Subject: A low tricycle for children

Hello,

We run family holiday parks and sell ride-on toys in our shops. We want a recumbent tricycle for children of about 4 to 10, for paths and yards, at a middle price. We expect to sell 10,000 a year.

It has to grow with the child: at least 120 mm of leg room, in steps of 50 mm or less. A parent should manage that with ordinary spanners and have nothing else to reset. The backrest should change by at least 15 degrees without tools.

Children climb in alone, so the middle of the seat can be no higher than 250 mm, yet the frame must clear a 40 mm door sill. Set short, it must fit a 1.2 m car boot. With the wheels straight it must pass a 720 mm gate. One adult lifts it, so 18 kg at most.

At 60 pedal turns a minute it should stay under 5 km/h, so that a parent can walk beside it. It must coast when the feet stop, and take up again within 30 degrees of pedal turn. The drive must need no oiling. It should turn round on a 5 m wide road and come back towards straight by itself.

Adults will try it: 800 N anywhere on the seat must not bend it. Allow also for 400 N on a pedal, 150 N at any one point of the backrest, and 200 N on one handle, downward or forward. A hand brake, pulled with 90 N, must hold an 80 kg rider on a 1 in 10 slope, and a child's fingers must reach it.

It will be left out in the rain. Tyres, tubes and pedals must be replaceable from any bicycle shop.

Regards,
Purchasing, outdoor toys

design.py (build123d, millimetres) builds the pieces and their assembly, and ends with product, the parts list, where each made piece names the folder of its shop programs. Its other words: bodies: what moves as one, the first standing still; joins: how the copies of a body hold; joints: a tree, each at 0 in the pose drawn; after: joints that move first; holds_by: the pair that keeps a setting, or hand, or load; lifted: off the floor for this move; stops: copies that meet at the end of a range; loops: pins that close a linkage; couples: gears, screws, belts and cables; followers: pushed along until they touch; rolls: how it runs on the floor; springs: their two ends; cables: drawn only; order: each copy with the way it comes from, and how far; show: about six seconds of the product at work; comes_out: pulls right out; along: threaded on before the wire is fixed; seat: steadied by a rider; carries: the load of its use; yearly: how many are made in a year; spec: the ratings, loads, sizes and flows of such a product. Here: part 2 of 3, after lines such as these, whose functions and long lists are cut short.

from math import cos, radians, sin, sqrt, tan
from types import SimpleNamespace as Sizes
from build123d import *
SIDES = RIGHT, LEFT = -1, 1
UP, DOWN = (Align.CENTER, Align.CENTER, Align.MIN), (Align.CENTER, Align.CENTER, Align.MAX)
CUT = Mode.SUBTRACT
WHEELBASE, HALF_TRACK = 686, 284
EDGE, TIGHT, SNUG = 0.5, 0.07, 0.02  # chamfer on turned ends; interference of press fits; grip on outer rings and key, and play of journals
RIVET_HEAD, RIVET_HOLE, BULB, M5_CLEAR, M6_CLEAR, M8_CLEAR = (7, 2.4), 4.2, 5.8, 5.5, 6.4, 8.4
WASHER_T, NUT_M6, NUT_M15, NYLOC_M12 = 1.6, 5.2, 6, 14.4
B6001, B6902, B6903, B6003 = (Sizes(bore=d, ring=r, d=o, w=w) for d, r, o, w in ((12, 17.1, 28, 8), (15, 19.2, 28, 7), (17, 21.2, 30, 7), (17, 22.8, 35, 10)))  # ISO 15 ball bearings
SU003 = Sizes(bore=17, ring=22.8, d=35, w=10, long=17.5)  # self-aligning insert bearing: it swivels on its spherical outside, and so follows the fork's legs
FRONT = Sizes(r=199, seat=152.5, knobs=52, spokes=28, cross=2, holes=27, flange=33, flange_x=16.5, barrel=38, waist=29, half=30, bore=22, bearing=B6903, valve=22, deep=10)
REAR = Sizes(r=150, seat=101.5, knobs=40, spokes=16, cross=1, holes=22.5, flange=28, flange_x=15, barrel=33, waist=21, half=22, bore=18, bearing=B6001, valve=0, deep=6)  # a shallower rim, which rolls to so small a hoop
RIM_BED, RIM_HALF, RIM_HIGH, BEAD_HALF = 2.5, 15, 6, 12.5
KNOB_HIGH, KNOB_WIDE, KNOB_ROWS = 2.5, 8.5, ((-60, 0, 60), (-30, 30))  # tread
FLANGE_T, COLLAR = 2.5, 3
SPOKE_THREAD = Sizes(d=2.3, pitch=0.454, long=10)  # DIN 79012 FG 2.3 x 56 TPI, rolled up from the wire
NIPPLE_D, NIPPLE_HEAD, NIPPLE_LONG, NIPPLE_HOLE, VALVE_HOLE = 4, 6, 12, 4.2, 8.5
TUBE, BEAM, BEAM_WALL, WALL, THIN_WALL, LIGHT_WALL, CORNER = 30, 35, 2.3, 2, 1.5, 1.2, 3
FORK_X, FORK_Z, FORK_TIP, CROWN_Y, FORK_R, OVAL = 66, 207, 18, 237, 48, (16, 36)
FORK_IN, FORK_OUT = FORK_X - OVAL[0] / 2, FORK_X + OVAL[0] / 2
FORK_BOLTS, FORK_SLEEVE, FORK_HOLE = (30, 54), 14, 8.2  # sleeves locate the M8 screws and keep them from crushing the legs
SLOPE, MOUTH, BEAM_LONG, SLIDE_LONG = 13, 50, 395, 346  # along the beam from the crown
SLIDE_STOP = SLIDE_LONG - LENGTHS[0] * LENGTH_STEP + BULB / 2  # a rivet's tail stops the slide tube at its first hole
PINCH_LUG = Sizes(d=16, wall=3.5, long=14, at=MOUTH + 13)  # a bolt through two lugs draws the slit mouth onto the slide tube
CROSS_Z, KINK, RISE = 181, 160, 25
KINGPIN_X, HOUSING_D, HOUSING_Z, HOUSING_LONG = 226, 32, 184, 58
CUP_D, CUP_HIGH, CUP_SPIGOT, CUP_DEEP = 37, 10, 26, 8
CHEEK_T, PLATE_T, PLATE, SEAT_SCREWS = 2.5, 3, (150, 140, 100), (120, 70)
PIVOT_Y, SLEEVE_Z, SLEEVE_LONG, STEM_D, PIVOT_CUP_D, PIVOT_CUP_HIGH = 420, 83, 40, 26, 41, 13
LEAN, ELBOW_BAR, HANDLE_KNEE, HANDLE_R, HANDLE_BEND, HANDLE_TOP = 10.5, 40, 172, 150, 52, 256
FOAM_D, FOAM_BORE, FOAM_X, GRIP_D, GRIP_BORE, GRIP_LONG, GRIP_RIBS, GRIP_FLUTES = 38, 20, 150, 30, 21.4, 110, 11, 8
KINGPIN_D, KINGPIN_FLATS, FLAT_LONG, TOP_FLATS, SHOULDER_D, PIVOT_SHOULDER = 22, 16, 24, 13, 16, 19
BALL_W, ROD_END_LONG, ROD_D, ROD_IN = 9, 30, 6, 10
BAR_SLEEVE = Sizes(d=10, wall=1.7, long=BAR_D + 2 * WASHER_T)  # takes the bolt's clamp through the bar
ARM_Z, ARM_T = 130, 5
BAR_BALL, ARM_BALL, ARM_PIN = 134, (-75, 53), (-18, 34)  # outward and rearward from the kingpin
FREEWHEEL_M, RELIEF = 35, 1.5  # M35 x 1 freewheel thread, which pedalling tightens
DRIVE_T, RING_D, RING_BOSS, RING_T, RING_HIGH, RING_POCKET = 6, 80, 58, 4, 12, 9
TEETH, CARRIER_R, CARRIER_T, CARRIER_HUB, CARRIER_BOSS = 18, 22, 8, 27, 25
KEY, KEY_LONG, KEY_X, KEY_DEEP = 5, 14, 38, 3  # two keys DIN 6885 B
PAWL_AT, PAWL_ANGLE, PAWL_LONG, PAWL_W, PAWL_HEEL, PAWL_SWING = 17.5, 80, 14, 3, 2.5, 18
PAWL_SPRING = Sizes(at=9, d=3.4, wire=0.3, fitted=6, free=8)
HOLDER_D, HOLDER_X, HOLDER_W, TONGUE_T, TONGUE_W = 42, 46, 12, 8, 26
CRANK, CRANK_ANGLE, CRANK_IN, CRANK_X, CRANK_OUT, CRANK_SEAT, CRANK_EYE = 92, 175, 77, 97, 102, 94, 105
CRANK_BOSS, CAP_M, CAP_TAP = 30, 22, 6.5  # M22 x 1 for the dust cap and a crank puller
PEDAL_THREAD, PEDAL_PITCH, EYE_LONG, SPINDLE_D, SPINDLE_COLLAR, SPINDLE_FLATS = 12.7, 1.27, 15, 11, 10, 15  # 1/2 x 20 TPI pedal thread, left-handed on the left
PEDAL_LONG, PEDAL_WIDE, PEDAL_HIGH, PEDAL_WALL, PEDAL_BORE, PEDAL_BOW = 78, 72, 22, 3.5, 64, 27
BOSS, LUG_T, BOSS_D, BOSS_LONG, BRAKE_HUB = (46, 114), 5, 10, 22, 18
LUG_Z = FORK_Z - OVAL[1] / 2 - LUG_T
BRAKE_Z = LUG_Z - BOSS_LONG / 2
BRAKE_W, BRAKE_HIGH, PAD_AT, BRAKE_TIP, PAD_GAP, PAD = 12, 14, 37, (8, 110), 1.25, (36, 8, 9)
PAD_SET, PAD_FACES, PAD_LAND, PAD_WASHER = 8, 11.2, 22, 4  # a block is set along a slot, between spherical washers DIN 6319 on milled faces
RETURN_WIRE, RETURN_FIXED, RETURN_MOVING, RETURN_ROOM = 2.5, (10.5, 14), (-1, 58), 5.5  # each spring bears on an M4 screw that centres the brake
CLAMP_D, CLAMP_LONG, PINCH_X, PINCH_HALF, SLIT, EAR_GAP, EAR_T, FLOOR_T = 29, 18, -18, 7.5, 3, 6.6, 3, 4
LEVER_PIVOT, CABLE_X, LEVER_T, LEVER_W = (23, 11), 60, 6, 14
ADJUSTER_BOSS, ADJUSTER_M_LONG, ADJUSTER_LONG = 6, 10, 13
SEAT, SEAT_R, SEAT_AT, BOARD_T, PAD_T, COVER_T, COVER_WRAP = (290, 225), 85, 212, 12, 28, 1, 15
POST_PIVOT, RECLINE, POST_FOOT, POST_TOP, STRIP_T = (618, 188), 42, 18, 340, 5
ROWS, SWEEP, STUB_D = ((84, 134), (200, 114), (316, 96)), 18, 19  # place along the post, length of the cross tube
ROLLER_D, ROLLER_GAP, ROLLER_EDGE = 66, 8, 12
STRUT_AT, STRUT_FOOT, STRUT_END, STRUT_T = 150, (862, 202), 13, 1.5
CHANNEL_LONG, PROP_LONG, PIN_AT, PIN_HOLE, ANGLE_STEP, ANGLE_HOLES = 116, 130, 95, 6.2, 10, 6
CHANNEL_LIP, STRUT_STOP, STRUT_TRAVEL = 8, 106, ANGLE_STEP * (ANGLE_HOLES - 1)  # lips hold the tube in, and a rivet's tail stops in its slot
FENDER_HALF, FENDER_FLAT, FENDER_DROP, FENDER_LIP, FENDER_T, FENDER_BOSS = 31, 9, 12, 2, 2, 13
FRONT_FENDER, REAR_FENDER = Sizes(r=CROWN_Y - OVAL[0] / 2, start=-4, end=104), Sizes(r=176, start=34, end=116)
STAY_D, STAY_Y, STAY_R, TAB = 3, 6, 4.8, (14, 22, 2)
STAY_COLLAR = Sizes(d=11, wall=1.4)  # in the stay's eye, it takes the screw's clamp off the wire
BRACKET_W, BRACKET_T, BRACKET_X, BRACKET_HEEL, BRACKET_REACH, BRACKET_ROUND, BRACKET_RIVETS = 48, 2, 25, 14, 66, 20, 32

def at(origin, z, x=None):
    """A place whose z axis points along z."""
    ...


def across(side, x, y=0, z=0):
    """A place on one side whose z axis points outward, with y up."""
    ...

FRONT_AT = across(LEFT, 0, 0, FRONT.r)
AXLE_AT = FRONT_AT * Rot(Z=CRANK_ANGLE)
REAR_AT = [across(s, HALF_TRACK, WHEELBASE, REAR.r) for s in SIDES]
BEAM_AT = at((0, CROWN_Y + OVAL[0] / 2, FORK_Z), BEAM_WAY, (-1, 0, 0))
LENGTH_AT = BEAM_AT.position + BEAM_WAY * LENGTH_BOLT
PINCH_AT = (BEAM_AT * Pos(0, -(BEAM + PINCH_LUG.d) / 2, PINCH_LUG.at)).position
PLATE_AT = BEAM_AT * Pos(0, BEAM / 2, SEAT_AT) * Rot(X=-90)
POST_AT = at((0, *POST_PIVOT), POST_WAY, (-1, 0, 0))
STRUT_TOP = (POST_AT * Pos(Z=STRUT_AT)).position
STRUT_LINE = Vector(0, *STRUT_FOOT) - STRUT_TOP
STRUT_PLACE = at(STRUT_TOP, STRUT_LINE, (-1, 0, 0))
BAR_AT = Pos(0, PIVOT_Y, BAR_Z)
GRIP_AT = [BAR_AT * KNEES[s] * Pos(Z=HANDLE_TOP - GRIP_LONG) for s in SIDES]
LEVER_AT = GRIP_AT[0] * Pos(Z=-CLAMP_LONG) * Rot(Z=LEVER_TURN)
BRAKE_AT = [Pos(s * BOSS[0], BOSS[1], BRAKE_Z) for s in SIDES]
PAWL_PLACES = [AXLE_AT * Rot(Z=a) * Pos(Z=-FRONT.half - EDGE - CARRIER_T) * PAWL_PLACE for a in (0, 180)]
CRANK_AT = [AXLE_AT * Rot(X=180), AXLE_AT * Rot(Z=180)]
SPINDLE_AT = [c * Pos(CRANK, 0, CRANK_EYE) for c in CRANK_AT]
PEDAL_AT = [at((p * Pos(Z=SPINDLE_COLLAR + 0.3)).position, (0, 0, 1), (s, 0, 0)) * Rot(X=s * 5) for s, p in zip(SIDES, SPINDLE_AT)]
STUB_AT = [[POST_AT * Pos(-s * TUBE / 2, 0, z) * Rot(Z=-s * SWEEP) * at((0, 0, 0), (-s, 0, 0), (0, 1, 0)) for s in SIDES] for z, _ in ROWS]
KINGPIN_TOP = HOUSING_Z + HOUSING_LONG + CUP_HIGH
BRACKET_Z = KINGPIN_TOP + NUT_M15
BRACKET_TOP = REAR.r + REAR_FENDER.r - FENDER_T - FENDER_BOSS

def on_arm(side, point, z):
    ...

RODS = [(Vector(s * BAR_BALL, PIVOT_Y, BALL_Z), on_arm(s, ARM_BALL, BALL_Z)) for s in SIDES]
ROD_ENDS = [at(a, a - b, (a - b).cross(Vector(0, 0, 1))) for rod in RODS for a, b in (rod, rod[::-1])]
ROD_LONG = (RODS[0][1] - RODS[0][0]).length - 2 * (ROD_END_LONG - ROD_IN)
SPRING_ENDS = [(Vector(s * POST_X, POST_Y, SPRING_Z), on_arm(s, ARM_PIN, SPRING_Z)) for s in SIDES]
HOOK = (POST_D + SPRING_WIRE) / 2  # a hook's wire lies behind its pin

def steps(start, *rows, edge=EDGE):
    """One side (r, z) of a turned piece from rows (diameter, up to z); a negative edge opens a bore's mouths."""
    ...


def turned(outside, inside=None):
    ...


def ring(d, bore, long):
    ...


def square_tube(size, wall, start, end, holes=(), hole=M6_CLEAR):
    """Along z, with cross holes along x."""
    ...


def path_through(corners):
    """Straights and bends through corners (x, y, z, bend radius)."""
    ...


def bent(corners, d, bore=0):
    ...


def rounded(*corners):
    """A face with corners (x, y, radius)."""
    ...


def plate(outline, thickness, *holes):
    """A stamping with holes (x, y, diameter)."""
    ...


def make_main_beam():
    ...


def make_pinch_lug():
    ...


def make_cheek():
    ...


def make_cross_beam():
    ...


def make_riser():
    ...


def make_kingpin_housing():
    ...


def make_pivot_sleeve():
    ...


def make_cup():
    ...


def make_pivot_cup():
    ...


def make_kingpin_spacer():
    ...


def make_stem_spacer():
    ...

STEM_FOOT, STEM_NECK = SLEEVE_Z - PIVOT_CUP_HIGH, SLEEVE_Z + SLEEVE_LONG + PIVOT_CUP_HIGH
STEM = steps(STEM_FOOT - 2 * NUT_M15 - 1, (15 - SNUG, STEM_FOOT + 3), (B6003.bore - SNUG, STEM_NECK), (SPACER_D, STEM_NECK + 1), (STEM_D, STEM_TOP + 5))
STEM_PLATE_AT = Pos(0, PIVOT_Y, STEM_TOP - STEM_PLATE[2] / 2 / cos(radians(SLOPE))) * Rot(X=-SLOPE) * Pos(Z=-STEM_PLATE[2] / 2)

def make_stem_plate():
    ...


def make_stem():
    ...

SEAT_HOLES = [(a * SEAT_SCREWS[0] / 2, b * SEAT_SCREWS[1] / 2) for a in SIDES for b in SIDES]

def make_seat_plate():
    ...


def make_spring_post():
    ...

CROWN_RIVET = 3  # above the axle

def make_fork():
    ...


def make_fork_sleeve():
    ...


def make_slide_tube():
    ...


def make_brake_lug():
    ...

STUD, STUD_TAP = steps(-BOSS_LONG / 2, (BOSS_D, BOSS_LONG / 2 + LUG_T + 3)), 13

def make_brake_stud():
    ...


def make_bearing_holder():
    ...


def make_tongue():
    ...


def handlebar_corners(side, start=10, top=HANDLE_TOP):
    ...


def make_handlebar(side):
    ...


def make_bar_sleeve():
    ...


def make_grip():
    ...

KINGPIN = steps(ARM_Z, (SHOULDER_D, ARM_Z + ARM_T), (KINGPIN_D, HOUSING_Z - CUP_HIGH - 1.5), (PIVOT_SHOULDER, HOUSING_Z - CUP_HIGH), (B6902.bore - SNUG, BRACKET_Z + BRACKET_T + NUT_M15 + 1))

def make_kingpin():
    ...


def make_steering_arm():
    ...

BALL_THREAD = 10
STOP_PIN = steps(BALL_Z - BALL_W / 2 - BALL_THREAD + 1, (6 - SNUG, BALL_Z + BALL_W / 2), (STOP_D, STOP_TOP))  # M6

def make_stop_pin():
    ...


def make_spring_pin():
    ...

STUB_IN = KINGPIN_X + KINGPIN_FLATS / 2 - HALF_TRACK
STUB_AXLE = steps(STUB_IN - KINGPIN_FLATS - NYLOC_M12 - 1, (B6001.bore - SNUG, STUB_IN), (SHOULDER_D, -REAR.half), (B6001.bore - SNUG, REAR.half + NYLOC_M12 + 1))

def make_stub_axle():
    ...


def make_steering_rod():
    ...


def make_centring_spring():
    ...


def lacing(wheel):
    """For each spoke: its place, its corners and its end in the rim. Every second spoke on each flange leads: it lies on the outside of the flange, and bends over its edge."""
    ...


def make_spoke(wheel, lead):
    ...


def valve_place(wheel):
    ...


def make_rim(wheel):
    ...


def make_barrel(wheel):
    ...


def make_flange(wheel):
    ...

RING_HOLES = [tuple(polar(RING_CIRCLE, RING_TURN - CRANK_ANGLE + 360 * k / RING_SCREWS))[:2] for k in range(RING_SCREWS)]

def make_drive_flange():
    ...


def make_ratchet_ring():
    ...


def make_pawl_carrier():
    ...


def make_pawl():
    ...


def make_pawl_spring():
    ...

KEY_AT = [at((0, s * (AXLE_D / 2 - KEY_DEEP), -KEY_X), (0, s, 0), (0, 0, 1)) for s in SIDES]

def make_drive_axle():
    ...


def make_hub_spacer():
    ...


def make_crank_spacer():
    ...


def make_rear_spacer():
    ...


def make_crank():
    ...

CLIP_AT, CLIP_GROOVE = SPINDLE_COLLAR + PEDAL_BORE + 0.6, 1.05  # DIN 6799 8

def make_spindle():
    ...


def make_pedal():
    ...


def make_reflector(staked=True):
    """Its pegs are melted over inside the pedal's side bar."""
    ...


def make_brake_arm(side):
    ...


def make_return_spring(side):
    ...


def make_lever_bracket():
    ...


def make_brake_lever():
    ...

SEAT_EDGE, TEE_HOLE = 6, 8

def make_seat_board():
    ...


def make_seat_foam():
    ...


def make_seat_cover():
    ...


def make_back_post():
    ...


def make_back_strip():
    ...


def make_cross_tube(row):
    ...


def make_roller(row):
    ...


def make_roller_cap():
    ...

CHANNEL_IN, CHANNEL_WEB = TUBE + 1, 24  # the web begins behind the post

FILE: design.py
def make_strut_channel():
    half, t = CHANNEL_IN / 2, STRUT_T
    with BuildPart() as channel:
        with BuildSketch(Plane.XY.offset(-STRUT_END)):
            RectangleRounded(2 * (half + t), 2 * (half + t), 2 * t)
            RectangleRounded(2 * half, 2 * half, t, mode=CUT)
            with Locations((0, -half)):
                Rectangle(2 * (half + t - CHANNEL_LIP), 4 * t, mode=CUT)
        extrude(amount=CHANNEL_LONG + STRUT_END)
        add(Rot(Y=-90) * Pos(Z=-TUBE) * plate(channel_side(), 2 * TUBE), mode=Mode.INTERSECT)
        with Locations((0, 0, 0), (0, 0, PIN_AT)):
            Cylinder(PIN_HOLE / 2, 2 * TUBE, rotation=(0, 90, 0), mode=CUT)
        with Locations((0, half, STRUT_STOP)):
            Cylinder(RIVET_HOLE / 2, 4 * t, rotation=(90, 0, 0), mode=CUT)
    return channel.part

def channel_side():
    top, low = CHANNEL_IN / 2 + STRUT_T, CHANNEL_IN / 2 - STRUT_T - 2
    return rounded((-STRUT_END, -low, 10), (CHANNEL_WEB, -low, 1), (CHANNEL_WEB, -top, 0), (CHANNEL_LONG, -top, 0), (CHANNEL_LONG, top, 0), (CHANNEL_WEB, top, 0), (CHANNEL_WEB, low, 1), (-STRUT_END, low, 10))


PROP_HOLES, STOP_SLOT = [PIN_AT - k * ANGLE_STEP for k in range(ANGLE_HOLES)], BULB + 0.4


def make_strut_tube():
    foot = STRUT_LINE.length
    with BuildPart() as tube:
        add(square_tube(TUBE, THIN_WALL, foot - PROP_LONG, foot + STRUT_END, [foot, *PROP_HOLES], PIN_HOLE))
        with BuildSketch(Plane.XZ), Locations((0, STRUT_STOP - STRUT_TRAVEL / 2)):
            SlotCenterToCenter(STRUT_TRAVEL, STOP_SLOT, rotation=90)
        extrude(amount=-TUBE, mode=CUT)
    return tube.part


# Fenders, about z like their wheels
def fender_section(fender, inset):
    """All that lies under the fender's outside, or under its inside."""
    top, edge, half = fender.r - inset, fender.r - FENDER_DROP, FENDER_HALF - 1.2 * inset
    with BuildSketch() as section:
        with BuildLine():
            Line((top, 0), (top, FENDER_FLAT))
            knee = TangentArc((top, FENDER_FLAT), (edge + FENDER_LIP, half - 0.05), tangent=(0, 1)) @ 1
            Polyline(knee, (edge, half), (edge, 0))
            mirror(about=Plane.XZ)
        make_face()
    return section.sketch


def fender_shell(fender):
    with BuildPart() as shell:
        with BuildSketch(Plane.XZ.rotated((0, 0, fender.start))):
            add(fender_section(fender, 0))
            add(fender_section(fender, FENDER_T), mode=CUT)
        revolve(axis=Axis.Z, revolution_arc=fender.end - fender.start)
    return shell.part


def make_front_fender():
    with BuildPart() as fender:
        add(fender_shell(FRONT_FENDER))
        with Locations(at((0, FRONT_FENDER.r, 0), (0, 1, 0))):
            Cylinder(RIVET_HOLE / 2, 10, mode=CUT)
        with Locations(at((FRONT_FENDER.r, CROWN_RIVET, 0), (1, 0, 0))):
            Cylinder(RIVET_HOLE / 2, 10, mode=CUT)
    return fender.part


FENDER_BOSSES = [at((s * BRACKET_RIVETS / 2, BRACKET_TOP - REAR.r, 0), (0, 1, 0)) for s in SIDES]
BOSS_HOLE = [(RIVET_HOLE / 2 + 0.3, 0), (RIVET_HOLE / 2, FENDER_BOSS + FENDER_T)]


def make_rear_fender():
    with BuildPart() as fender:
        add(fender_shell(REAR_FENDER))
        with Locations(*FENDER_BOSSES):
            add(turned([(4.4, 0), (4.7, FENDER_BOSS), (4.6, FENDER_BOSS + FENDER_T)]))
            add(turned(BOSS_HOLE), mode=CUT)
    return fender.part


def keyed_hole():
    with BuildSketch() as hole:
        Circle(B6902.bore / 2 + 0.1)
        Rectangle(TOP_FLATS + 0.2, KINGPIN_D, mode=Mode.INTERSECT)
    return hole.face()


def make_fender_bracket():
    t, high, half = BRACKET_T, BRACKET_TOP - BRACKET_Z, BRACKET_W / 2
    with BuildPart() as bracket:
        with BuildSketch(Plane.XZ):
            add(rounded((-BRACKET_HEEL, 0, 0), (BRACKET_X + t, 0, 2 * t), (BRACKET_X + t, high - t, t), (BRACKET_REACH, high - t, 0), (BRACKET_REACH, high, 0), (BRACKET_X, high, 2 * t), (BRACKET_X, t, t), (-BRACKET_HEEL, t, 0)))
        extrude(amount=half, both=True)
        fillet(bracket.edges().filter_by(Axis.Z).group_by(Axis.X)[0], BRACKET_ROUND)
        fillet(bracket.edges().filter_by(Axis.Z).group_by(Axis.X)[-1], 3)
        extrude(keyed_hole(), amount=t, mode=CUT)
        with Locations(*[(HALF_TRACK - KINGPIN_X, s * BRACKET_RIVETS / 2, high) for s in SIDES]):
            Hole(RIVET_HOLE / 2)
    return bracket.part


STAY_TOP = FRONT.r + FRONT_FENDER.r - FENDER_T - TAB[2] - STAY_D / 2 - 0.2


def stay_corners():
    x, y, e, r = FORK_OUT + STAY_D / 2, FORK_BOLTS[0], (STAY_COLLAR.d + STAY_D) / 2 + 0.1, STAY_R
    eye = [(x, y - 3, FORK_Z + e), *[(x, y + a * e, FORK_Z + b * e, e) for a, b in ((1, 1), (1, -1), (-1, -1))]]
    half = [*eye, (x, y - e, FORK_Z + 24, r), (36, -STAY_Y, STAY_TOP - 17, r), (16, -STAY_Y, STAY_TOP, r)]
    return [(-c[0], *c[1:]) for c in half] + half[::-1]


def make_stay():
    return bent(stay_corners(), STAY_D)


def make_stay_collar():
    return ring(STAY_COLLAR.d, STAY_COLLAR.d - 2 * STAY_COLLAR.wall, STAY_D)


def make_stay_tab():
    with BuildSketch() as outline:
        RectangleRounded(*TAB[:2], 3)
    return plate(outline.sketch, TAB[2], (0, 0, RIVET_HOLE))


# Bought parts
def tyre(wheel):
    low, top, half = wheel.seat + RIM_HIGH + 0.1, wheel.r - KNOB_HIGH, RIM_HALF - 1
    r = (half**2 + (top - low) ** 2) / (2 * (top - low))
    with BuildPart() as knobs:
        for row, angles in enumerate(KNOB_ROWS):
            with BuildSketch(Plane.XZ.rotated((0, 0, row * 180 / wheel.knobs))):
                with Locations(*[Pos(top - r, 0) * Rot(Z=a) * Pos(r, 0) for a in angles]):
                    Rectangle(2 * KNOB_HIGH, KNOB_WIDE)
            revolve(axis=Axis.Z, revolution_arc=200 / wheel.knobs)
    with BuildPart() as casing:
        with BuildSketch(Plane.XZ):
            with BuildLine():
                ThreePointArc((low, -half), (top, 0), (low, half))
                Polyline((low, half), (low, BEAD_HALF), (wheel.seat, BEAD_HALF), (wheel.seat, -BEAD_HALF), (low, -BEAD_HALF), (low, -half))
            make_face()
        revolve(axis=Axis.Z)
        with PolarLocations(0, wheel.knobs):
            add(knobs.part)
        with Locations(valve_place(wheel)):
            add(turned(steps(RIM_BED - wheel.deep - 1, (8, 17), (9.5, 26))))  # car valve and its cap
    return casing.part


def foam_sleeve(side):
    """From the bar's lower bend up to the grip or the lever's bracket."""
    path = path_through(handlebar_corners(side, FOAM_X, HANDLE_TOP - GRIP_LONG - (CLAMP_LONG if side == RIGHT else 0) - 1))
    path = path.trim(20 / path.length, 1)
    with BuildPart() as sleeve:
        with BuildSketch(Plane(path @ 0, z_dir=path % 0)):
            Circle(FOAM_D / 2)
            Circle(FOAM_BORE / 2, mode=CUT)
        sweep(path=path)
    return sleeve.part


def bearing(b):
    """Inner ring, and outer ring with its seals."""
    seal = b.d - 4.4
    return ring(b.ring, b.bore, b.w), turned(steps(0, (b.d, b.w), edge=0.3), steps(0, (seal, 0.3), (b.ring + 0.3, b.w - 0.3), (seal, b.w), edge=0))


def insert_bearing(b):
    """Long inner ring, and outer ring with its seals; the sphere's centre lies in the middle of the holder."""
    with BuildPart() as outer:
        with BuildSketch(Plane.XZ), Locations((0, HOLDER_W / 2)):
            Circle(b.d / 2)
            Rectangle(b.d, b.w, align=(Align.MIN, Align.CENTER), mode=Mode.INTERSECT)
            Rectangle(b.ring + 0.3, b.w, mode=CUT)
        revolve(axis=Axis.Z)
    return ring(b.ring, b.bore, b.long), outer.part  # its two flush set screws are left out


def screw(d, long, head, high, drive):
    """Drive: "hex" head, "socket" cap, "button" with a socket, or "cross" pan head."""
    with BuildPart() as piece:
        if drive == "hex":
            add(hexagon(head, high))
        else:
            Cylinder(head / 2, high, align=UP)
            fillet(piece.edges().sort_by(Axis.Z)[-1], high * (0.1 if drive == "socket" else 0.7))
            with BuildSketch(Plane.XY.offset(high)):
                if drive == "cross":
                    Rectangle(d, d / 5)
                    Rectangle(d / 5, d)
                else:
                    RegularPolygon(d * 0.35, 6, major_radius=False)
            extrude(amount=-high * 0.6, mode=CUT)
        Cylinder(d / 2, long, align=DOWN)
    return piece.part


def hexagon(flats, high):
    with BuildPart() as piece:
        with BuildSketch():
            RegularPolygon(flats / 2, 6, major_radius=False)
        extrude(amount=high)
        add(turned(steps(0, (flats * 1.16, high), edge=flats * 0.09)), mode=Mode.INTERSECT)
    return piece.part


def nut(d, flats, high, collar=0):
    with BuildPart() as piece:
        add(hexagon(flats, high))
        if collar:
            with Locations((0, 0, high)):
                Cone(flats * 0.47, flats * 0.42, collar, align=UP)
        Hole(d / 2)
    return piece.part


def nipple():
    return turned([(NIPPLE_D / 2, 1 - NIPPLE_LONG), (NIPPLE_D / 2, -1), (NIPPLE_HEAD / 2, 0), (NIPPLE_HEAD / 2 - 0.5, 1)], steps(1 - NIPPLE_LONG, (SPOKE_THREAD.d, 1), edge=0))

def rod_end():
    with BuildPart() as body:
        Cylinder(9, 6.75, rotation=(90, 0, 0))
        with Locations((0, 0, -ROD_END_LONG)):
            Cylinder(5, ROD_END_LONG - 7.7, align=UP)
            add(hexagon(11, 5))
            Cylinder(ROD_D / 2, 12, align=UP, mode=CUT)
        Sphere(6.38, mode=CUT)
    with BuildPart() as ball:
        Sphere(6.35)
        Box(13, BALL_W, 13, mode=Mode.INTERSECT)
        Cylinder(3, BALL_W, rotation=(90, 0, 0), mode=CUT)
    return body.part, ball.part


def tee_nut():
    return turned(steps(-11, (TEE_HOLE + TIGHT, 0), (19, 1.3), edge=0.3), steps(-11, (6, 1.3), edge=0))


def tube_plug(size, wall):
    with BuildPart() as plug:
        with BuildSketch():
            RectangleRounded(size, size, CORNER)
        extrude(amount=4)
        fillet(plug.faces().sort_by(Axis.Z)[-1].edges(), 1.6)
        add(square_tube(size - 2 * wall + TIGHT, 1.6, -13, 0))
    return plug.part


def e_clip():
    with BuildPart() as clip:
        add(ring(16, 8, 1))
        Box(8, 6.6, 2, align=(Align.MIN, Align.CENTER, Align.CENTER), mode=CUT)
    return clip.part


def crank_bolt():
    with BuildPart() as bolt:
        add(ring(18, 8, 2))
        add(Pos(Z=2) * screw(8, 16, 14, 4.4, "button"))
    return bolt.part


def crank_cap():
    with BuildPart() as cap:
        add(turned([(CAP_M / 2, -4.5), (CAP_M / 2, 0), (12.5, 0), (12.5, 0.8), (9, 2)]))
        Cylinder(CAP_M / 2 - 2, 4.5, align=DOWN, mode=CUT)
        with Locations((0, 0, 2)):
            Box(1.6, 11, 1.6, mode=CUT)  # coin slot
    return cap.part


def anchor_bolt():
    with BuildPart() as bolt:
        add(ring(13, 6, 2))  # the washer's groove for the wire is left out
        add(Pos(Z=2) * screw(6, 14, 10, 5, "socket"))
    return bolt.part


def adjuster():
    return turned(steps(-ADJUSTER_M_LONG, (6, 0), (10, 5), (8, ADJUSTER_LONG)), steps(-ADJUSTER_M_LONG, (2.5, 5), (5.2, ADJUSTER_LONG), edge=0))  # with its lock ring


def rivet(grip):
    r, high = RIVET_HEAD[0] / 2, RIVET_HEAD[1]
    with BuildPart() as piece:
        with BuildSketch(Plane.XZ):
            with BuildLine():
                TangentArc((0, high), (r, 0), tangent=(1, 0))
                Polyline((r, 0), (2, 0), (2, -grip), (r, -grip))
                TangentArc((0, -grip - high), (r, -grip), tangent=(1, 0))
                Line((0, high), (0, -grip - high))
            make_face()
        revolve(axis=Axis.Z)
    return piece.part


def blind_rivet(grip):
    """As set, with its mandrel's head in it."""
    return turned([(1.8, -grip - 5.6), (2.2, -grip - 4), (BULB / 2, -grip - 1.9), (BULB / 2, -grip - 0.6), (2, -grip), (2, 0), (4.2, 0), (4.2, 0.6), (2.7, 1.4), (1.2, 1.7)],
                  [(0, -grip - 5.6), (0, 0.5), (1.2, 0.5)])


def seat_piping():
    r, out = 1.5, (SEAT_EDGE + 1.5) * cos(radians(45)) - SEAT_EDGE
    with BuildSketch(Plane.XY.offset(BOARD_T + PAD_T + COVER_T + out)) as seam:
        RectangleRounded(SEAT[0] + 2 * out, SEAT[1] + 2 * out, SEAT_R + out)
    with BuildPart() as piping:
        with BuildSketch(Plane(seam.sketch.wire() @ 0, z_dir=seam.sketch.wire() % 0)):
            Circle(r)
        sweep(path=seam.sketch.wire())
    return piping.part


BLOCK_STUD = PAD_FACES + PAD_WASHER + 9


def brake_block():
    back = BOSS[0] - PAD_FACES / 2 - RIM_HALF - PAD_GAP
    with BuildPart() as block:
        with BuildSketch(Plane.XY.offset(-back)):
            RectangleRounded(PAD[0], PAD[1], 2)
        extrude(amount=PAD[2])
        add(turned(steps(PAD[2] - back, (10, -PAD_WASHER), (6, BLOCK_STUD), edge=0)))
    return block.part


def spherical_washers():
    return turned([(6, 0), (6, 1.6), (5, 2), (6, 2.4), (6, PAD_WASHER)], steps(0, (M6_CLEAR, PAD_WASHER), edge=0))  # ball and seat as one


PIN_GRIP = 35


def detent_pin():
    with BuildPart() as pin:
        add(turned(steps(-PIN_GRIP - 7, (6, 0), (10, 2), (6, 9))))
        with Locations((1.9, 0, -PIN_GRIP - 1.25)):
            Sphere(1.25)  # the sprung ball stands out 0.55, but is drawn pressed in
        with Locations(Pos(Z=6) * Rot(X=-30) * Pos(Z=11.75)):
            Torus(11.75, 0.75, rotation=(0, 90, 0))
    return pin.part


if __name__ == "__main__":
    UPSIDE = Rot(X=180)
    wheels = [(FRONT, FRONT_AT), (REAR, REAR_AT[0]), (REAR, REAR_AT[1])]
    kingpins = [Pos(s * KINGPIN_X, WHEELBASE) for s in SIDES]
    cups = [k * p for k in kingpins for p in (Pos(Z=HOUSING_Z) * UPSIDE, Pos(Z=HOUSING_Z + HOUSING_LONG))]
    pivot_cups = [Pos(0, PIVOT_Y, SLEEVE_Z) * UPSIDE, Pos(0, PIVOT_Y, SLEEVE_Z + SLEEVE_LONG)]
    seats_6902 = [p * Pos(Z=CUP_HIGH - B6902.w) for p in cups]
    seats_6001 = [p * Pos(Z=z) for p in REAR_AT for z in (-REAR.half, REAR.half - B6001.w)]
    seats_6903 = [FRONT_AT * Pos(Z=z) for z in (-FRONT.half, FRONT.half - B6903.w)]
    holders = [across(s, HOLDER_X, 0, FRONT.r) for s in SIDES]
    seats_6003 = [p * Pos(Z=PIVOT_CUP_HIGH - B6003.w) for p in pivot_cups]
    fork_screws = [across(s, FORK_OUT + out, y, FORK_Z) for s in SIDES for y, out in zip(FORK_BOLTS, (STAY_D, 0))]
    pads = [p * across(s, 0, PAD_AT, 0) for s, p in zip(SIDES, BRAKE_AT)]
    brackets = [k * Pos(Z=BRACKET_Z) * Rot(Z=90 - 90 * s) for s, k in zip(SIDES, kingpins)]
    back_pivots = [POST_PIVOT, STRUT_FOOT]
    ring_at = AXLE_AT * Pos(Z=-FRONT.half)
    cheek_out = BEAM / 2 + CHEEK_T
    pad_tilt = Vector(0, BOSS[1] + PAD_AT, BRAKE_Z - FRONT.r).cross(Vector(1, 0, 0))
    lever_side = lambda x, y, z: LEVER_AT * at((x, y, z), (0, y, 0))
    (inner_6001, outer_6001), (inner_6902, outer_6902), (inner_6903, outer_6903), (inner_6003, outer_6003) = map(bearing, (B6001, B6902, B6903, B6003))
    inner_su003, outer_su003 = insert_bearing(SU003)
    eye, ball = rod_end()
    washer, big_washer = ring(12, M6_CLEAR, WASHER_T), ring(16, M8_CLEAR, WASHER_T)
    many = lambda piece, places: [place * piece for place in places]
    spokes = lambda wheel, lead: many(make_spoke(wheel, lead), [p * s.place for w, p in wheels if w is wheel for s in lacing(w) if s.lead == lead])
    flanges = lambda wheel: many(make_flange(wheel), [p * Rot(Z=(s > 0) * 360 / w.spokes) * Pos(Z=s * (w.flange_x + FLANGE_T / 2) - FLANGE_T / 2) for w, p in wheels if w is wheel for s in SIDES])
    assembly = Compound(children=[
        BEAM_AT * make_main_beam(),  # Main beam-1
        *many(make_cheek(), [across(LEFT, x, 0, 0) for x in (-cheek_out, BEAM / 2)]),  # Cheek
        across(LEFT, 0, WHEELBASE, CROSS_Z) * make_cross_beam(),  # Cross beam-1
        *many(make_riser(), [across(s, KINK, WHEELBASE, CROSS_Z) * Rot(X=-RISE) for s in SIDES]),  # Riser
        *many(make_kingpin_housing(), [k * Pos(Z=HOUSING_Z) for k in kingpins]),  # Kingpin housing
        Pos(0, PIVOT_Y) * make_stem(),  # Stem-1
        STEM_PLATE_AT * make_stem_plate(),  # Stem plate-1
        *many(make_pinch_lug(), [Pos(PINCH_AT) * across(s, BEAM / 2 - PINCH_LUG.long) for s in SIDES]),  # Pinch lug
        PLATE_AT * make_seat_plate(),  # Seat plate-1
        *many(make_spring_post(), [Pos(a.X, a.Y) for a, _ in SPRING_ENDS]),  # Spring post
        BEAM_AT * Pos(Z=MOUTH + BEAM_LONG) * tube_plug(BEAM, BEAM_WALL),  # Beam plug-1
        BEAM_AT * at((0, -BEAM / 2, SLIDE_STOP), (0, -1, 0)) * blind_rivet(BEAM_WALL),  # Beam rivet-1
        Pos(Z=FORK_Z) * make_fork(),  # Fork-1
        *many(make_fork_sleeve(), [across(s, FORK_IN, y, FORK_Z) for s in SIDES for y in FORK_BOLTS]),  # Fork sleeve
        BEAM_AT * make_slide_tube(),  # Slide tube-1
        *many(make_brake_lug(), [Pos(s * BOSS[0], BOSS[1], LUG_Z + LUG_T / 2) * Rot(Y=90 - 90 * s) * Pos(Z=-LUG_T / 2) for s in SIDES]),  # Brake lug
        *many(make_brake_stud(), BRAKE_AT),  # Brake stud
        Pos(LENGTH_AT) * across(LEFT, BEAM / 2 + WASHER_T) * screw(8, 50, 13, 5.3, "hex"),  # Length bolt-1
        *many(big_washer, [Pos(p) * across(s, BEAM / 2) for p in (LENGTH_AT, PINCH_AT) for s in SIDES]),  # Washer M8
        Pos(LENGTH_AT) * across(RIGHT, BEAM / 2 + WASHER_T) * nut(8, 13, 6.8, 2.4),  # Length nut-1
        Pos(PINCH_AT) * across(LEFT, BEAM / 2 + WASHER_T) * screw(8, 50, 13, 5.3, "hex"),  # Pinch bolt-1
        Pos(PINCH_AT) * across(RIGHT, BEAM / 2 + WASHER_T) * nut(8, 13, 6.8, 2.4),  # Pinch nut-1
        *many(make_cup(), cups),  # Cup
        *many(make_pivot_cup(), pivot_cups),  # Pivot cup
        *many(make_kingpin_spacer(), [k * Pos(Z=HOUSING_Z - CUP_HIGH + B6902.w) for k in kingpins]),  # Kingpin spacer
        Pos(0, PIVOT_Y, STEM_FOOT + B6003.w) * make_stem_spacer(),  # Stem spacer-1
        *many(inner_6902, seats_6902),  # Inner ring 6902
        *many(outer_6902, seats_6902),  # Outer ring 6902
        *many(inner_6001, seats_6001),  # Inner ring 6001
        *many(outer_6001, seats_6001),  # Outer ring 6001
        *many(make_kingpin(), kingpins),  # Kingpin
        *many(make_steering_arm(), [k * Pos(Z=ARM_Z + ARM_T / 2) * Rot(Y=90 - 90 * s) * Pos(Z=-ARM_T / 2) for s, k in zip(SIDES, kingpins)]),  # Steering arm
        *many(make_stop_pin(), [Pos(on_arm(s, ARM_BALL, 0)) for s in SIDES]),  # Stop pin
        *many(make_spring_pin(), [Pos(on_arm(s, ARM_PIN, 0)) for s in SIDES]),  # Spring pin
        *many(make_stub_axle(), REAR_AT),  # Stub axle
        *many(make_rear_spacer(), [p * Pos(Z=B6001.w - REAR.half) for p in REAR_AT]),  # Rear spacer
        *many(nut(15, 22, NUT_M15), [k * Pos(Z=z) for k in kingpins for z in (KINGPIN_TOP, BRACKET_Z + BRACKET_T)] + [pivot_cups[0] * Pos(Z=PIVOT_CUP_HIGH + z) for z in (0, NUT_M15)]),  # Jam nut M15
        *many(nut(12, 18, 10.8, NYLOC_M12 - 10.8), [p * Pos(Z=STUB_IN - KINGPIN_FLATS) * UPSIDE for p in REAR_AT] + [p * Pos(Z=REAR.half) for p in REAR_AT]),  # Lock nut M12
        Pos(0, PIVOT_Y, SLEEVE_Z) * make_pivot_sleeve(),  # Pivot sleeve-1
        BAR_AT * make_handlebar(RIGHT),  # Right handlebar-1
        BAR_AT * make_handlebar(LEFT),  # Left handlebar-1
        *many(make_bar_sleeve(), [Pos(front) * Pos(Z=BALL_W / 2) for front, _ in RODS]),  # Bar sleeve
        BAR_AT * foam_sleeve(RIGHT),  # Right sleeve-1
        BAR_AT * foam_sleeve(LEFT),  # Left sleeve-1
        *many(make_grip(), GRIP_AT),  # Grip
        *many(eye, ROD_ENDS),  # Rod end
        *many(ball, ROD_ENDS),  # Rod end ball
        *many(make_steering_rod(), [p * Pos(Z=ROD_IN - ROD_END_LONG) * UPSIDE for p in ROD_ENDS[::2]]),  # Steering rod
        *many(nut(6, 10, NUT_M6), [p * Pos(Z=-ROD_END_LONG) * UPSIDE for p in ROD_ENDS]),  # Jam nut
        *many(screw(6, 45, 10, 4, "hex"), [Pos(front) * UPSIDE * Pos(Z=BALL_W / 2) for front, _ in RODS]),  # Bar bolt
        *many(nut(6, 10, NUT_M6, 1.8), [p * Pos(Z=BALL_W / 2) for front, rear in RODS for p in (Pos(front) * Pos(Z=BAR_SLEEVE.long), Pos(rear) * UPSIDE)]),  # Ball nut
        *many(make_centring_spring(), [at(a, b - a, (b - a).cross(Vector(0, 0, 1))) * Pos(Z=-HOOK) for a, b in SPRING_ENDS]),  # Centring spring
        FRONT_AT * make_barrel(FRONT),  # Front barrel-1
        *many(make_barrel(REAR), REAR_AT),  # Rear barrel
        *flanges(FRONT),  # Front flange
        *flanges(REAR),  # Rear flange
        FRONT_AT * make_rim(FRONT),  # Front rim-1
        *many(make_rim(REAR), REAR_AT),  # Rear rim
        *spokes(FRONT, 1),  # Front outer spoke
        *spokes(FRONT, -1),  # Front inner spoke
        *spokes(REAR, 1),  # Rear outer spoke
        *spokes(REAR, -1),  # Rear inner spoke
        *many(nipple(), [p * s.nipple for w, p in wheels for s in lacing(w)]),  # Nipple
        FRONT_AT * tyre(FRONT),  # Front tyre-1
        *many(tyre(REAR), REAR_AT),  # Rear tyre
        ring_at * make_drive_flange(),  # Drive flange-1
        ring_at * make_ratchet_ring(),  # Ratchet ring-1
        *many(screw(5, 10, 9.5, 3.7, "cross"), [ring_at * Pos(x, y, -RING_T) * UPSIDE for x, y in RING_HOLES]),  # Ring screw
        AXLE_AT * make_drive_axle(),  # Drive axle-1
        *many(Box(KEY_LONG, KEY, KEY, align=UP), [AXLE_AT * p for p in KEY_AT]),  # Key
        ring_at * make_pawl_carrier(),  # Pawl carrier-1
        *many(make_pawl(), PAWL_PLACES),  # Pawl
        *many(make_pawl_spring(), [p * at((PAWL_SPRING.at, PAWL_W / 2, CARRIER_T / 2), (0, 1, 0)) for p in PAWL_PLACES]),  # Pawl spring
        *many(inner_6903, seats_6903),  # Inner ring 6903
        *many(outer_6903, seats_6903),  # Outer ring 6903
        *many(inner_6003, seats_6003),  # Inner ring 6003
        *many(outer_6003, seats_6003),  # Outer ring 6003
        *many(inner_su003, holders),  # Inner ring SU003
        *many(outer_su003, holders),  # Outer ring SU003
        *many(make_bearing_holder(), holders),  # Bearing holder
        *many(make_tongue(), [FRONT_AT * Pos(Z=z) for z in (-FORK_IN, FORK_IN - TONGUE_T)]),  # Tongue
        *many(screw(8, 30, 14, 4.4, "button"), [p * Pos(Z=WASHER_T) for p in fork_screws]),  # Fork screw
        *many(big_washer, fork_screws),  # Fork washer
        *many(make_stay_collar(), [p * Pos(Z=-STAY_D) for p in fork_screws[::2]]),  # Stay collar
        FRONT_AT * Pos(Z=FRONT.half) * make_hub_spacer(),  # Hub spacer-1
        *many(make_crank_spacer(), [h * Pos(Z=SU003.long) for h in holders]),  # Crank spacer
        CRANK_AT[0] * Pos(Z=CRANK_X) * make_crank(),  # Right crank-1
        CRANK_AT[1] * Pos(Z=CRANK_X) * make_crank(),  # Left crank-1
        *many(crank_bolt(), [c * Pos(Z=CRANK_SEAT) for c in CRANK_AT]),  # Crank screw
        *many(crank_cap(), [c * Pos(Z=CRANK_OUT) for c in CRANK_AT]),  # Crank cap
        SPINDLE_AT[0] * make_spindle(),  # Right spindle-1
        SPINDLE_AT[1] * make_spindle(),  # Left spindle-1
        *many(make_pedal(), PEDAL_AT),  # Pedal
        *many(e_clip(), [p * at((CLIP_AT - SPINDLE_COLLAR - 0.3, 0, 0), (1, 0, 0), (0, 0, -1)) for p in PEDAL_AT]),  # Pedal clip
        *many(make_reflector(), [p * at((PEDAL_LONG / 2, s * PEDAL_WIDE / 2, 0), (0, s, 0), (1, 0, 0)) for p in PEDAL_AT for s in SIDES]),  # Reflector
        BRAKE_AT[0] * Rot(Y=180) * make_brake_arm(RIGHT),  # Right brake arm-1
        BRAKE_AT[1] * make_brake_arm(LEFT),  # Left brake arm-1

        BRAKE_AT[0] * make_return_spring(RIGHT),  # Right return spring-1
        BRAKE_AT[1] * make_return_spring(LEFT),  # Left return spring-1
        *many(washer, [p * UPSIDE * Pos(Z=BOSS_LONG / 2) for p in BRAKE_AT]),  # Brake washer
        *many(screw(6, 12, 10.5, 3.3, "button"), [p * UPSIDE * Pos(Z=BOSS_LONG / 2 + WASHER_T) for p in BRAKE_AT]),  # Brake screw
        *many(brake_block(), [p * at((-s * PAD_FACES / 2, PAD_AT, 0), (s, 0, 0), pad_tilt) for s, p in zip(SIDES, BRAKE_AT)]),  # Brake block
        *many(spherical_washers(), [p * Pos(Z=z) for p in pads for z in (-PAD_FACES / 2 - PAD_WASHER, PAD_FACES / 2)]),  # Block washer
        *many(nut(6, 10, NUT_M6, 1.8), [p * Pos(Z=PAD_FACES / 2 + PAD_WASHER) for p in pads]),  # Block nut
        *many(screw(4, 8, 8, 3.1, "cross"), [p * across(s, RETURN_MOVING[0] + RETURN_WIRE / 2 + 8, RETURN_MOVING[1], 0) for s, p in zip(SIDES, BRAKE_AT)]),  # Balance screw
        *many(adjuster(), [LEVER_AT * Pos(CABLE_X, 0, -ADJUSTER_BOSS) * UPSIDE, BRAKE_AT[0] * across(RIGHT, BRAKE_TIP[0] + BRAKE_W / 2, BRAKE_TIP[1], 0)]),  # Cable adjuster
        BRAKE_AT[1] * Pos(*BRAKE_TIP, -BRAKE_HIGH / 2) * UPSIDE * anchor_bolt(),  # Anchor bolt-1
        LEVER_AT * make_lever_bracket(),  # Lever bracket-1
        LEVER_AT * Rot(X=90) * make_brake_lever(),  # Brake lever-1
        lever_side(PINCH_X, -PINCH_HALF, CLAMP_LONG / 2) * screw(5, 16, 8.5, 5, "socket"),  # Clamp screw-1
        lever_side(LEVER_PIVOT[0], -EAR_GAP / 2 - EAR_T, LEVER_PIVOT[1]) * screw(5, 20, 9.5, 2.75, "button"),  # Lever screw-1
        lever_side(LEVER_PIVOT[0], EAR_GAP / 2 + EAR_T, LEVER_PIVOT[1]) * nut(5, 8, 4.7, 1.5),  # Lever nut-1
        PLATE_AT * Pos(Z=PLATE_T) * make_seat_board(),  # Seat board-1
        PLATE_AT * Pos(Z=PLATE_T) * make_seat_foam(),  # Seat foam-1
        PLATE_AT * Pos(Z=PLATE_T) * make_seat_cover(),  # Seat cover-1
        PLATE_AT * Pos(Z=PLATE_T) * seat_piping(),  # Seat piping-1
        *many(tee_nut(), [PLATE_AT * Pos(x, y, PLATE_T + BOARD_T) for x, y in SEAT_HOLES]),  # Tee nut
        *many(screw(6, 16, 10.5, 3.3, "button"), [PLATE_AT * Pos(x, y) * UPSIDE for x, y in SEAT_HOLES]),  # Seat screw
        POST_AT * make_back_post(),  # Back post-1
        POST_AT * Pos(Y=TUBE / 2 + STRIP_T) * Rot(X=90) * make_back_strip(),  # Back strip-1
        POST_AT * Pos(Z=POST_TOP) * tube_plug(TUBE, LIGHT_WALL),  # Post plug-1
        *many(make_cross_tube(0), STUB_AT[0]),  # Lower cross tube
        *many(make_cross_tube(1), STUB_AT[1]),  # Middle cross tube
        *many(make_cross_tube(2), STUB_AT[2]),  # Upper cross tube
        *many(make_roller(0), [p * Pos(Z=(ROWS[0][1] + ROLLER_GAP) / 2) for p in STUB_AT[0]]),  # Lower roller
        *many(make_roller(1), [p * Pos(Z=(ROWS[1][1] + ROLLER_GAP) / 2) for p in STUB_AT[1]]),  # Middle roller
        *many(make_roller(2), [p * Pos(Z=(ROWS[2][1] + ROLLER_GAP) / 2) for p in STUB_AT[2]]),  # Upper roller
        *many(make_roller_cap(), [p * Pos(Z=long) for (_, long), row in zip(ROWS, STUB_AT) for p in row]),  # Roller cap
        STRUT_PLACE * make_strut_channel(),  # Strut channel-1
        STRUT_PLACE * make_strut_tube(),  # Strut tube-1
        STRUT_PLACE * at((0, CHANNEL_IN / 2 + STRUT_T, STRUT_STOP), (0, 1, 0)) * blind_rivet(STRUT_T),  # Strut rivet-1
        STRUT_PLACE * across(LEFT, CHANNEL_IN / 2 + STRUT_T, 0, PIN_AT) * detent_pin(),  # Detent pin-1
        *many(screw(6, 50, 10.5, 3.3, "button"), [across(RIGHT, cheek_out, *p) for p in back_pivots]),  # Pivot screw
        across(RIGHT, CHANNEL_IN / 2 + STRUT_T, STRUT_TOP.Y, STRUT_TOP.Z) * screw(6, 45, 10.5, 3.3, "button"),  # Strut screw-1
        *many(nut(6, 10, NUT_M6, 1.8), [across(LEFT, cheek_out, *p) for p in back_pivots] + [across(LEFT, CHANNEL_IN / 2 + STRUT_T, STRUT_TOP.Y, STRUT_TOP.Z)]),  # Pivot nut
        *many(ring(12, M6_CLEAR, 2), [across(s, BEAM / 2 - 2, *p) for p in back_pivots for s in SIDES]),  # Pivot spacer
        FRONT_AT * make_front_fender(),  # Front fender-1
        make_stay(),  # Stay-1
        Pos(Z=STAY_TOP + STAY_D / 2) * make_stay_tab(),  # Stay tab-1
        at((0, sqrt((FRONT_FENDER.r - FENDER_T) ** 2 - (CROWN_RIVET + 4.2) ** 2), FRONT.r + CROWN_RIVET), (0, -1, 0)) * blind_rivet(FENDER_T + WALL + 0.12),  # Crown rivet-1
        *many(make_fender_bracket(), brackets),  # Fender bracket
        *many(make_rear_fender(), [across(LEFT, s * HALF_TRACK, WHEELBASE, REAR.r) for s in SIDES]),  # Rear fender
        Pos(Z=FRONT.r + FRONT_FENDER.r) * rivet(4.2),  # Stay rivet-1
        *many(rivet(FENDER_T + FENDER_BOSS + BRACKET_T), [Pos(s * HALF_TRACK, WHEELBASE + k * BRACKET_RIVETS / 2, REAR.r + REAR_FENDER.r) for s in SIDES for k in SIDES]),  # Fender rivet
    ])

YELLOW, BRIGHT, PLATED, BLACK = "#ffd400 paint", "chrome", "zinc steel", "black plastic"
HIGH_TENSILE, STEEL, SHEET, SINTERED, STAINLESS = "structural steel S355", "mild steel S235", "steel DC01", "sintered steel", "stainless steel 304"


def made(material, finish, *names, **more):
    return {name: {"folder": name.lower().replace(" ", "_"), "material": material, "finish": finish, **more} for name in names}


def unit(name, material, finish, grams, *threads, **more):
    return {"bought": name, "material": material, "finish": finish, "grams": grams, "threads": list(threads), **more}


def thread(male, d, pitch, start, end, **more):
    return {"male": male, "d": d, "pitch": pitch, "from": start if isinstance(start, tuple) else (0, 0, start), "to": end if isinstance(end, tuple) else (0, 0, end), **more}


def n(name, *numbers):
    """Names of copies: n("Cup", 1, 2), n("Nipple", range(1, 29)); odd copies of a pair are on the right."""
    return [f"{name}-{k}" for group in numbers or [1] for k in (group if isinstance(group, range) else [group])]


def pair(*names):
    return [copy for name in names for copy in n(name, 1, 2)]


def one(*names):
    return [f"{name}-1" for name in names]


def joined(how, firsts, seconds):
    """Joins the copies in turn; a single second one is joined to all."""
    return [[a, b, how] for a, b in zip(firsts, seconds * len(firsts))]


def put(copies, way=None, travel=60, **more):
    return {"put": [copies] if isinstance(copies, str) else copies, **({"from": tuple(Vector(way).normalized()), "travel": travel} if way else {}), **more}


def both(name, way, travel=60, first=1):
    """A step on each side; way is given for the left, or for each side."""
    ways = way if isinstance(way, list) else [(s * way[0], *way[1:]) for s in SIDES]
    return [put(f"{name}-{first + k}", w, travel) for k, w in enumerate(ways)]


def group(name, *steps):
    return {"group": name, "steps": list(steps)}


def axis(place):
    return Plane(place).z_dir


def hinge(name, on, moves, place, way, **more):
    return {"name": name, "type": "hinge", "on": on, "moves": moves, "at": tuple(place), "axis": tuple(way), **more}


def bearings(size, *numbers):
    return n(f"Inner ring {size}", *numbers) + n(f"Outer ring {size}", *numbers)


def laced(k):
    """Spokes and nipples of a wheel: 0 front, 1 right, 2 left."""
    name, count, first = ("Rear", REAR.spokes, FRONT.spokes + (k - 1) * REAR.spokes) if k else ("Front", FRONT.spokes, 0)
    numbers = range(1 + (k == 2) * count // 2, 1 + (1 + (k == 2)) * count // 2)
    return n(f"{name} outer spoke", numbers), n(f"{name} inner spoke", numbers), n("Nipple", range(first + 1, first + count + 1))


def wheel_parts(k):
    name, copy = ("Rear", k) if k else ("Front", 1)
    return n(f"{name} barrel", copy) + n(f"{name} flange", 2 * copy - 1, 2 * copy) + n(f"{name} rim", copy) + n(f"{name} tyre", copy) + sum(laced(k), [])


def wheel_steps(k):
    barrel, flange_1, flange_2, rim, tyre_, *_ = wheel_parts(k)
    wheel, place = (REAR, REAR_AT[k - 1]) if k else (FRONT, FRONT_AT)
    outer, inner, nipples = laced(k)
    return [
        put(barrel), put(flange_1, -axis(place)), put(flange_2, axis(place)), put(rim, axis(place)),
        put(inner, in_place="threaded"), put(outer, in_place="threaded"),
        *[put(nipple_, axis(place * spoke.nipple), 20) for nipple_, spoke in zip(nipples, lacing(wheel))], put(tyre_, axis(place), 80)]


X, Y, Z = Vector(1, 0, 0), Vector(0, 1, 0), Vector(0, 0, 1)
BACK_UP, STRUT_UP, STRUT_WAY = Plane(POST_AT).y_dir, Plane(STRUT_PLACE).y_dir, STRUT_LINE.normalized()
NUT_OFF = 10 * 360
BRAKE_SWING = PAD_GAP / (PAD_AT + 6.5) / radians(1)
LEVER_PULL = 2 * BRAKE_TIP[1] * BRAKE_SWING / (CABLE_X - LEVER_PIVOT[0])
LEVER_Y = Plane(LEVER_AT).y_dir
BRAKE_TIPS = [(p * Pos(s * BRAKE_TIP[0], BRAKE_TIP[1])).position for s, p in zip(SIDES, BRAKE_AT)]
WIRE_END = BRAKE_TIPS[1] + Vector(0, 4, -BRAKE_HIGH / 2 - 0.75)  # under the anchor bolt's washer
CABLE_RUN = [["handlebar", tuple((LEVER_AT * Pos(CABLE_X, 0, -ADJUSTER_BOSS - ADJUSTER_LONG)).position), tuple(-axis(LEVER_AT))], ["handlebar", (-262, 372, 215), (0.15, 0.35, -1)],
             ["handlebar", (-165, 375, 105), (1, -0.5, -0.2)], ["right brake", tuple(BRAKE_TIPS[0] - X * (BRAKE_W / 2 + ADJUSTER_LONG)), (1, 0, 0)]]
CROSS_TUBES, ROLLERS = pair("Lower cross tube", "Middle cross tube", "Upper cross tube"), pair("Lower roller", "Middle roller", "Upper roller")
STUB_WAYS = [axis(p) for row in STUB_AT for p in row]
ROD_WAYS = [axis(p) for p in ROD_ENDS]
M12, M15 = lambda start, end: thread(True, 12, 1.75, start, end), lambda start, end: thread(True, 15, 1, start, end)
TAPPED = lambda d, pitch, long, *holes: [thread(False, d, pitch, (x, y, 0), (x, y, long)) for x, y in holes]

product = {
    "name": "Child's recumbent tricycle",
    "yearly": 10000,
    "pieces": {
        **made(HIGH_TENSILE, YELLOW, "Main beam", "Cross beam", "Riser", "Kingpin housing", "Seat plate", "Fork", "Slide tube", "Pivot sleeve", "Right handlebar", "Left handlebar", "Steering arm", "Stem plate"),
        **made(HIGH_TENSILE, YELLOW, "Stop pin", threads=[thread(True, 6, 1, STOP_PIN[0][1], STOP_PIN[0][1] + BALL_THREAD)]),
        **made(STEEL, YELLOW, "Cheek", "Pinch lug", "Fork sleeve", "Bar sleeve", "Brake lug", "Back post", "Lower cross tube", "Middle cross tube", "Upper cross tube", "Strut channel", "Strut tube"),
        **made(HIGH_TENSILE, YELLOW, "Brake stud", threads=[thread(False, 6, 1, STUD[0][1], STUD[0][1] + STUD_TAP)]),
        **made(HIGH_TENSILE, YELLOW, "Stem", threads=[M15(STEM[0][1], STEM_FOOT + 1.5)]),
        **made(HIGH_TENSILE, YELLOW, "Kingpin", threads=[M15(KINGPIN_TOP - 2, KINGPIN[-1][1])]),
        **made("cold-heading steel C10C", YELLOW, "Spring post", "Spring pin"),
        **made(STEEL, BRIGHT, "Cup", "Pivot cup", "Hub spacer"),
        **made(HIGH_TENSILE, BRIGHT, "Crank spacer"),
        **made(HIGH_TENSILE, PLATED, "Stay collar"),
        **made(STEEL, PLATED, "Rear spacer", "Kingpin spacer", "Stem spacer"),
        **made("steel C45", PLATED, "Stub axle", threads=[M12(STUB_AXLE[0][1], STUB_AXLE[0][1] + 19), M12(REAR.half - 3, STUB_AXLE[-1][1])]),
        **made(STEEL, PLATED, "Steering rod", threads=[thread(True, 6, 1, 0, 22), thread(True, 6, 1, ROD_LONG - 22, ROD_LONG)]),
        **made(STAINLESS, "stainless steel", "Pawl spring"),
        **made("spring steel", "zinc flake steel", "Centring spring"),
        **made("spring steel", "zinc flake steel", "Right return spring", "Left return spring", flexible=True),
        **made(STEEL, BRIGHT, "Rear barrel", "Front flange", "Rear flange", "Bearing holder", "Stay"),
        **made(STEEL, BRIGHT, "Front barrel", threads=[thread(True, FREEWHEEL_M, 1, -FRONT.half, DRIVE_T - RELIEF - FRONT.half)]),
        **made(STEEL, BRIGHT, "Drive flange", threads=TAPPED(FREEWHEEL_M, 1, DRIVE_T, (0, 0)) + TAPPED(5, 0.8, DRIVE_T, *RING_HOLES)),
        **made(STEEL, BRIGHT, "Tongue", threads=TAPPED(8, 1.25, TONGUE_T, *[(y, FORK_Z - FRONT.r) for y in FORK_BOLTS])),
        **made(SHEET, BRIGHT, "Stay tab"),
        **made(HIGH_TENSILE, BRIGHT, "Fender bracket"),
        **made("aluminium 6063-T6", "aluminium", "Front rim", "Rear rim"),  # rolled soft, flash-butt welded, dressed and aged
        **made(STAINLESS, "stainless steel", "Front outer spoke", "Front inner spoke", "Rear outer spoke", "Rear inner spoke", flexible=True),
        **made(SINTERED, "blackened steel", "Ratchet ring", "Pawl carrier", "Pawl"),
        **made("alloy steel 42CrMo4", PLATED, "Drive axle"),  # all 42CrMo4 bar is bought quenched and tempered
        **{k: v for name, hand in (("Right", "right"), ("Left", "left")) for k, v in {
            **made("steel C45", BRIGHT, f"{name} crank", threads=[thread(False, PEDAL_THREAD, PEDAL_PITCH, (CRANK, 0, CRANK_EYE - CRANK_X - EYE_LONG), (CRANK, 0, CRANK_EYE - CRANK_X), hand=hand),
                                                               thread(False, CAP_M, 1, CRANK_OUT - CRANK_X - CAP_TAP, CRANK_OUT - CRANK_X)]),
            **made("alloy steel 42CrMo4", PLATED, f"{name} spindle", threads=[thread(True, PEDAL_THREAD, PEDAL_PITCH, -EYE_LONG, -2, hand=hand)])}.items()},
        **made("PP", BLACK, "Pedal"),
        **made("PC", "#2a2350 plastic", "Reflector", set=True),
        **made("PP", "#ffd400 plastic", "Front fender", "Rear fender"),
        **made("TPE", "black rubber", "Grip", "Roller cap"),
        **made("foam", "black foam", "Lower roller", "Middle roller", "Upper roller", "Back strip", "Seat foam"),
        **made("aluminium 6061-T6", "black paint", "Right brake arm", "Left brake arm"),
        **made("aluminium A380", "aluminium", "Lever bracket", "Brake lever"),
        **made("plywood", "plywood", "Seat board"),
        **made("fabric", BLACK, "Seat cover"),  # vinyl on a knitted backing
        "Front tyre": unit("tyre 16 x 1.75 (47-305) with inner tube and rim tape", "rubber", "black rubber", 650),
        "Rear tyre": unit("tyre 12 x 1.75 (47-203) with inner tube and rim tape", "rubber", "black rubber", 400),
        "Nipple": unit("spoke nipple 14G x 12", "brass", "nickel", 1, thread(False, SPOKE_THREAD.d, SPOKE_THREAD.pitch, -9, 1)),
        "Right sleeve": unit("foam handlebar tubing 20 x 9, cut to 310", "foam", "black foam", 25),
        "Left sleeve": unit("foam handlebar tubing 20 x 9, cut to 330", "foam", "black foam", 27),
        "Rod end": unit("female rod end M6, right-hand, bore 6, 6.8 kN", "zinc steel", PLATED, 19.6, thread(False, 6, 1, -ROD_END_LONG, 12 - ROD_END_LONG)),
        "Rod end ball": unit("female rod end M6, right-hand, bore 6, 6.8 kN", "bearing steel", BRIGHT, 5.4),
        "Tee nut": unit("press-in T-nut for plywood, M6, ribbed barrel 11 long", "mild steel", PLATED, 4, thread(False, 6, 1, -11, 1.3)),
        "Beam plug": unit("tube end plug or cap, plug for tube 35 x 35 x 1-2.5", "polyethylene", BLACK, 6),
        "Post plug": unit("tube end plug or cap, plug for tube 30 x 30 x 1-2.5", "polyethylene", BLACK, 5),
        "Key": unit("square-ended parallel key DIN6885 B 5 x 5 x 14, steel C45", "steel C45", "steel", 2.7),
        "Jam nut M15": unit("hub lock nut M15 x 1, 22 across flats, 6 high", "steel", PLATED, 11, thread(False, 15, 1, 0, NUT_M15)),  # the first clamps the inner rings on their spacer, the second locks it
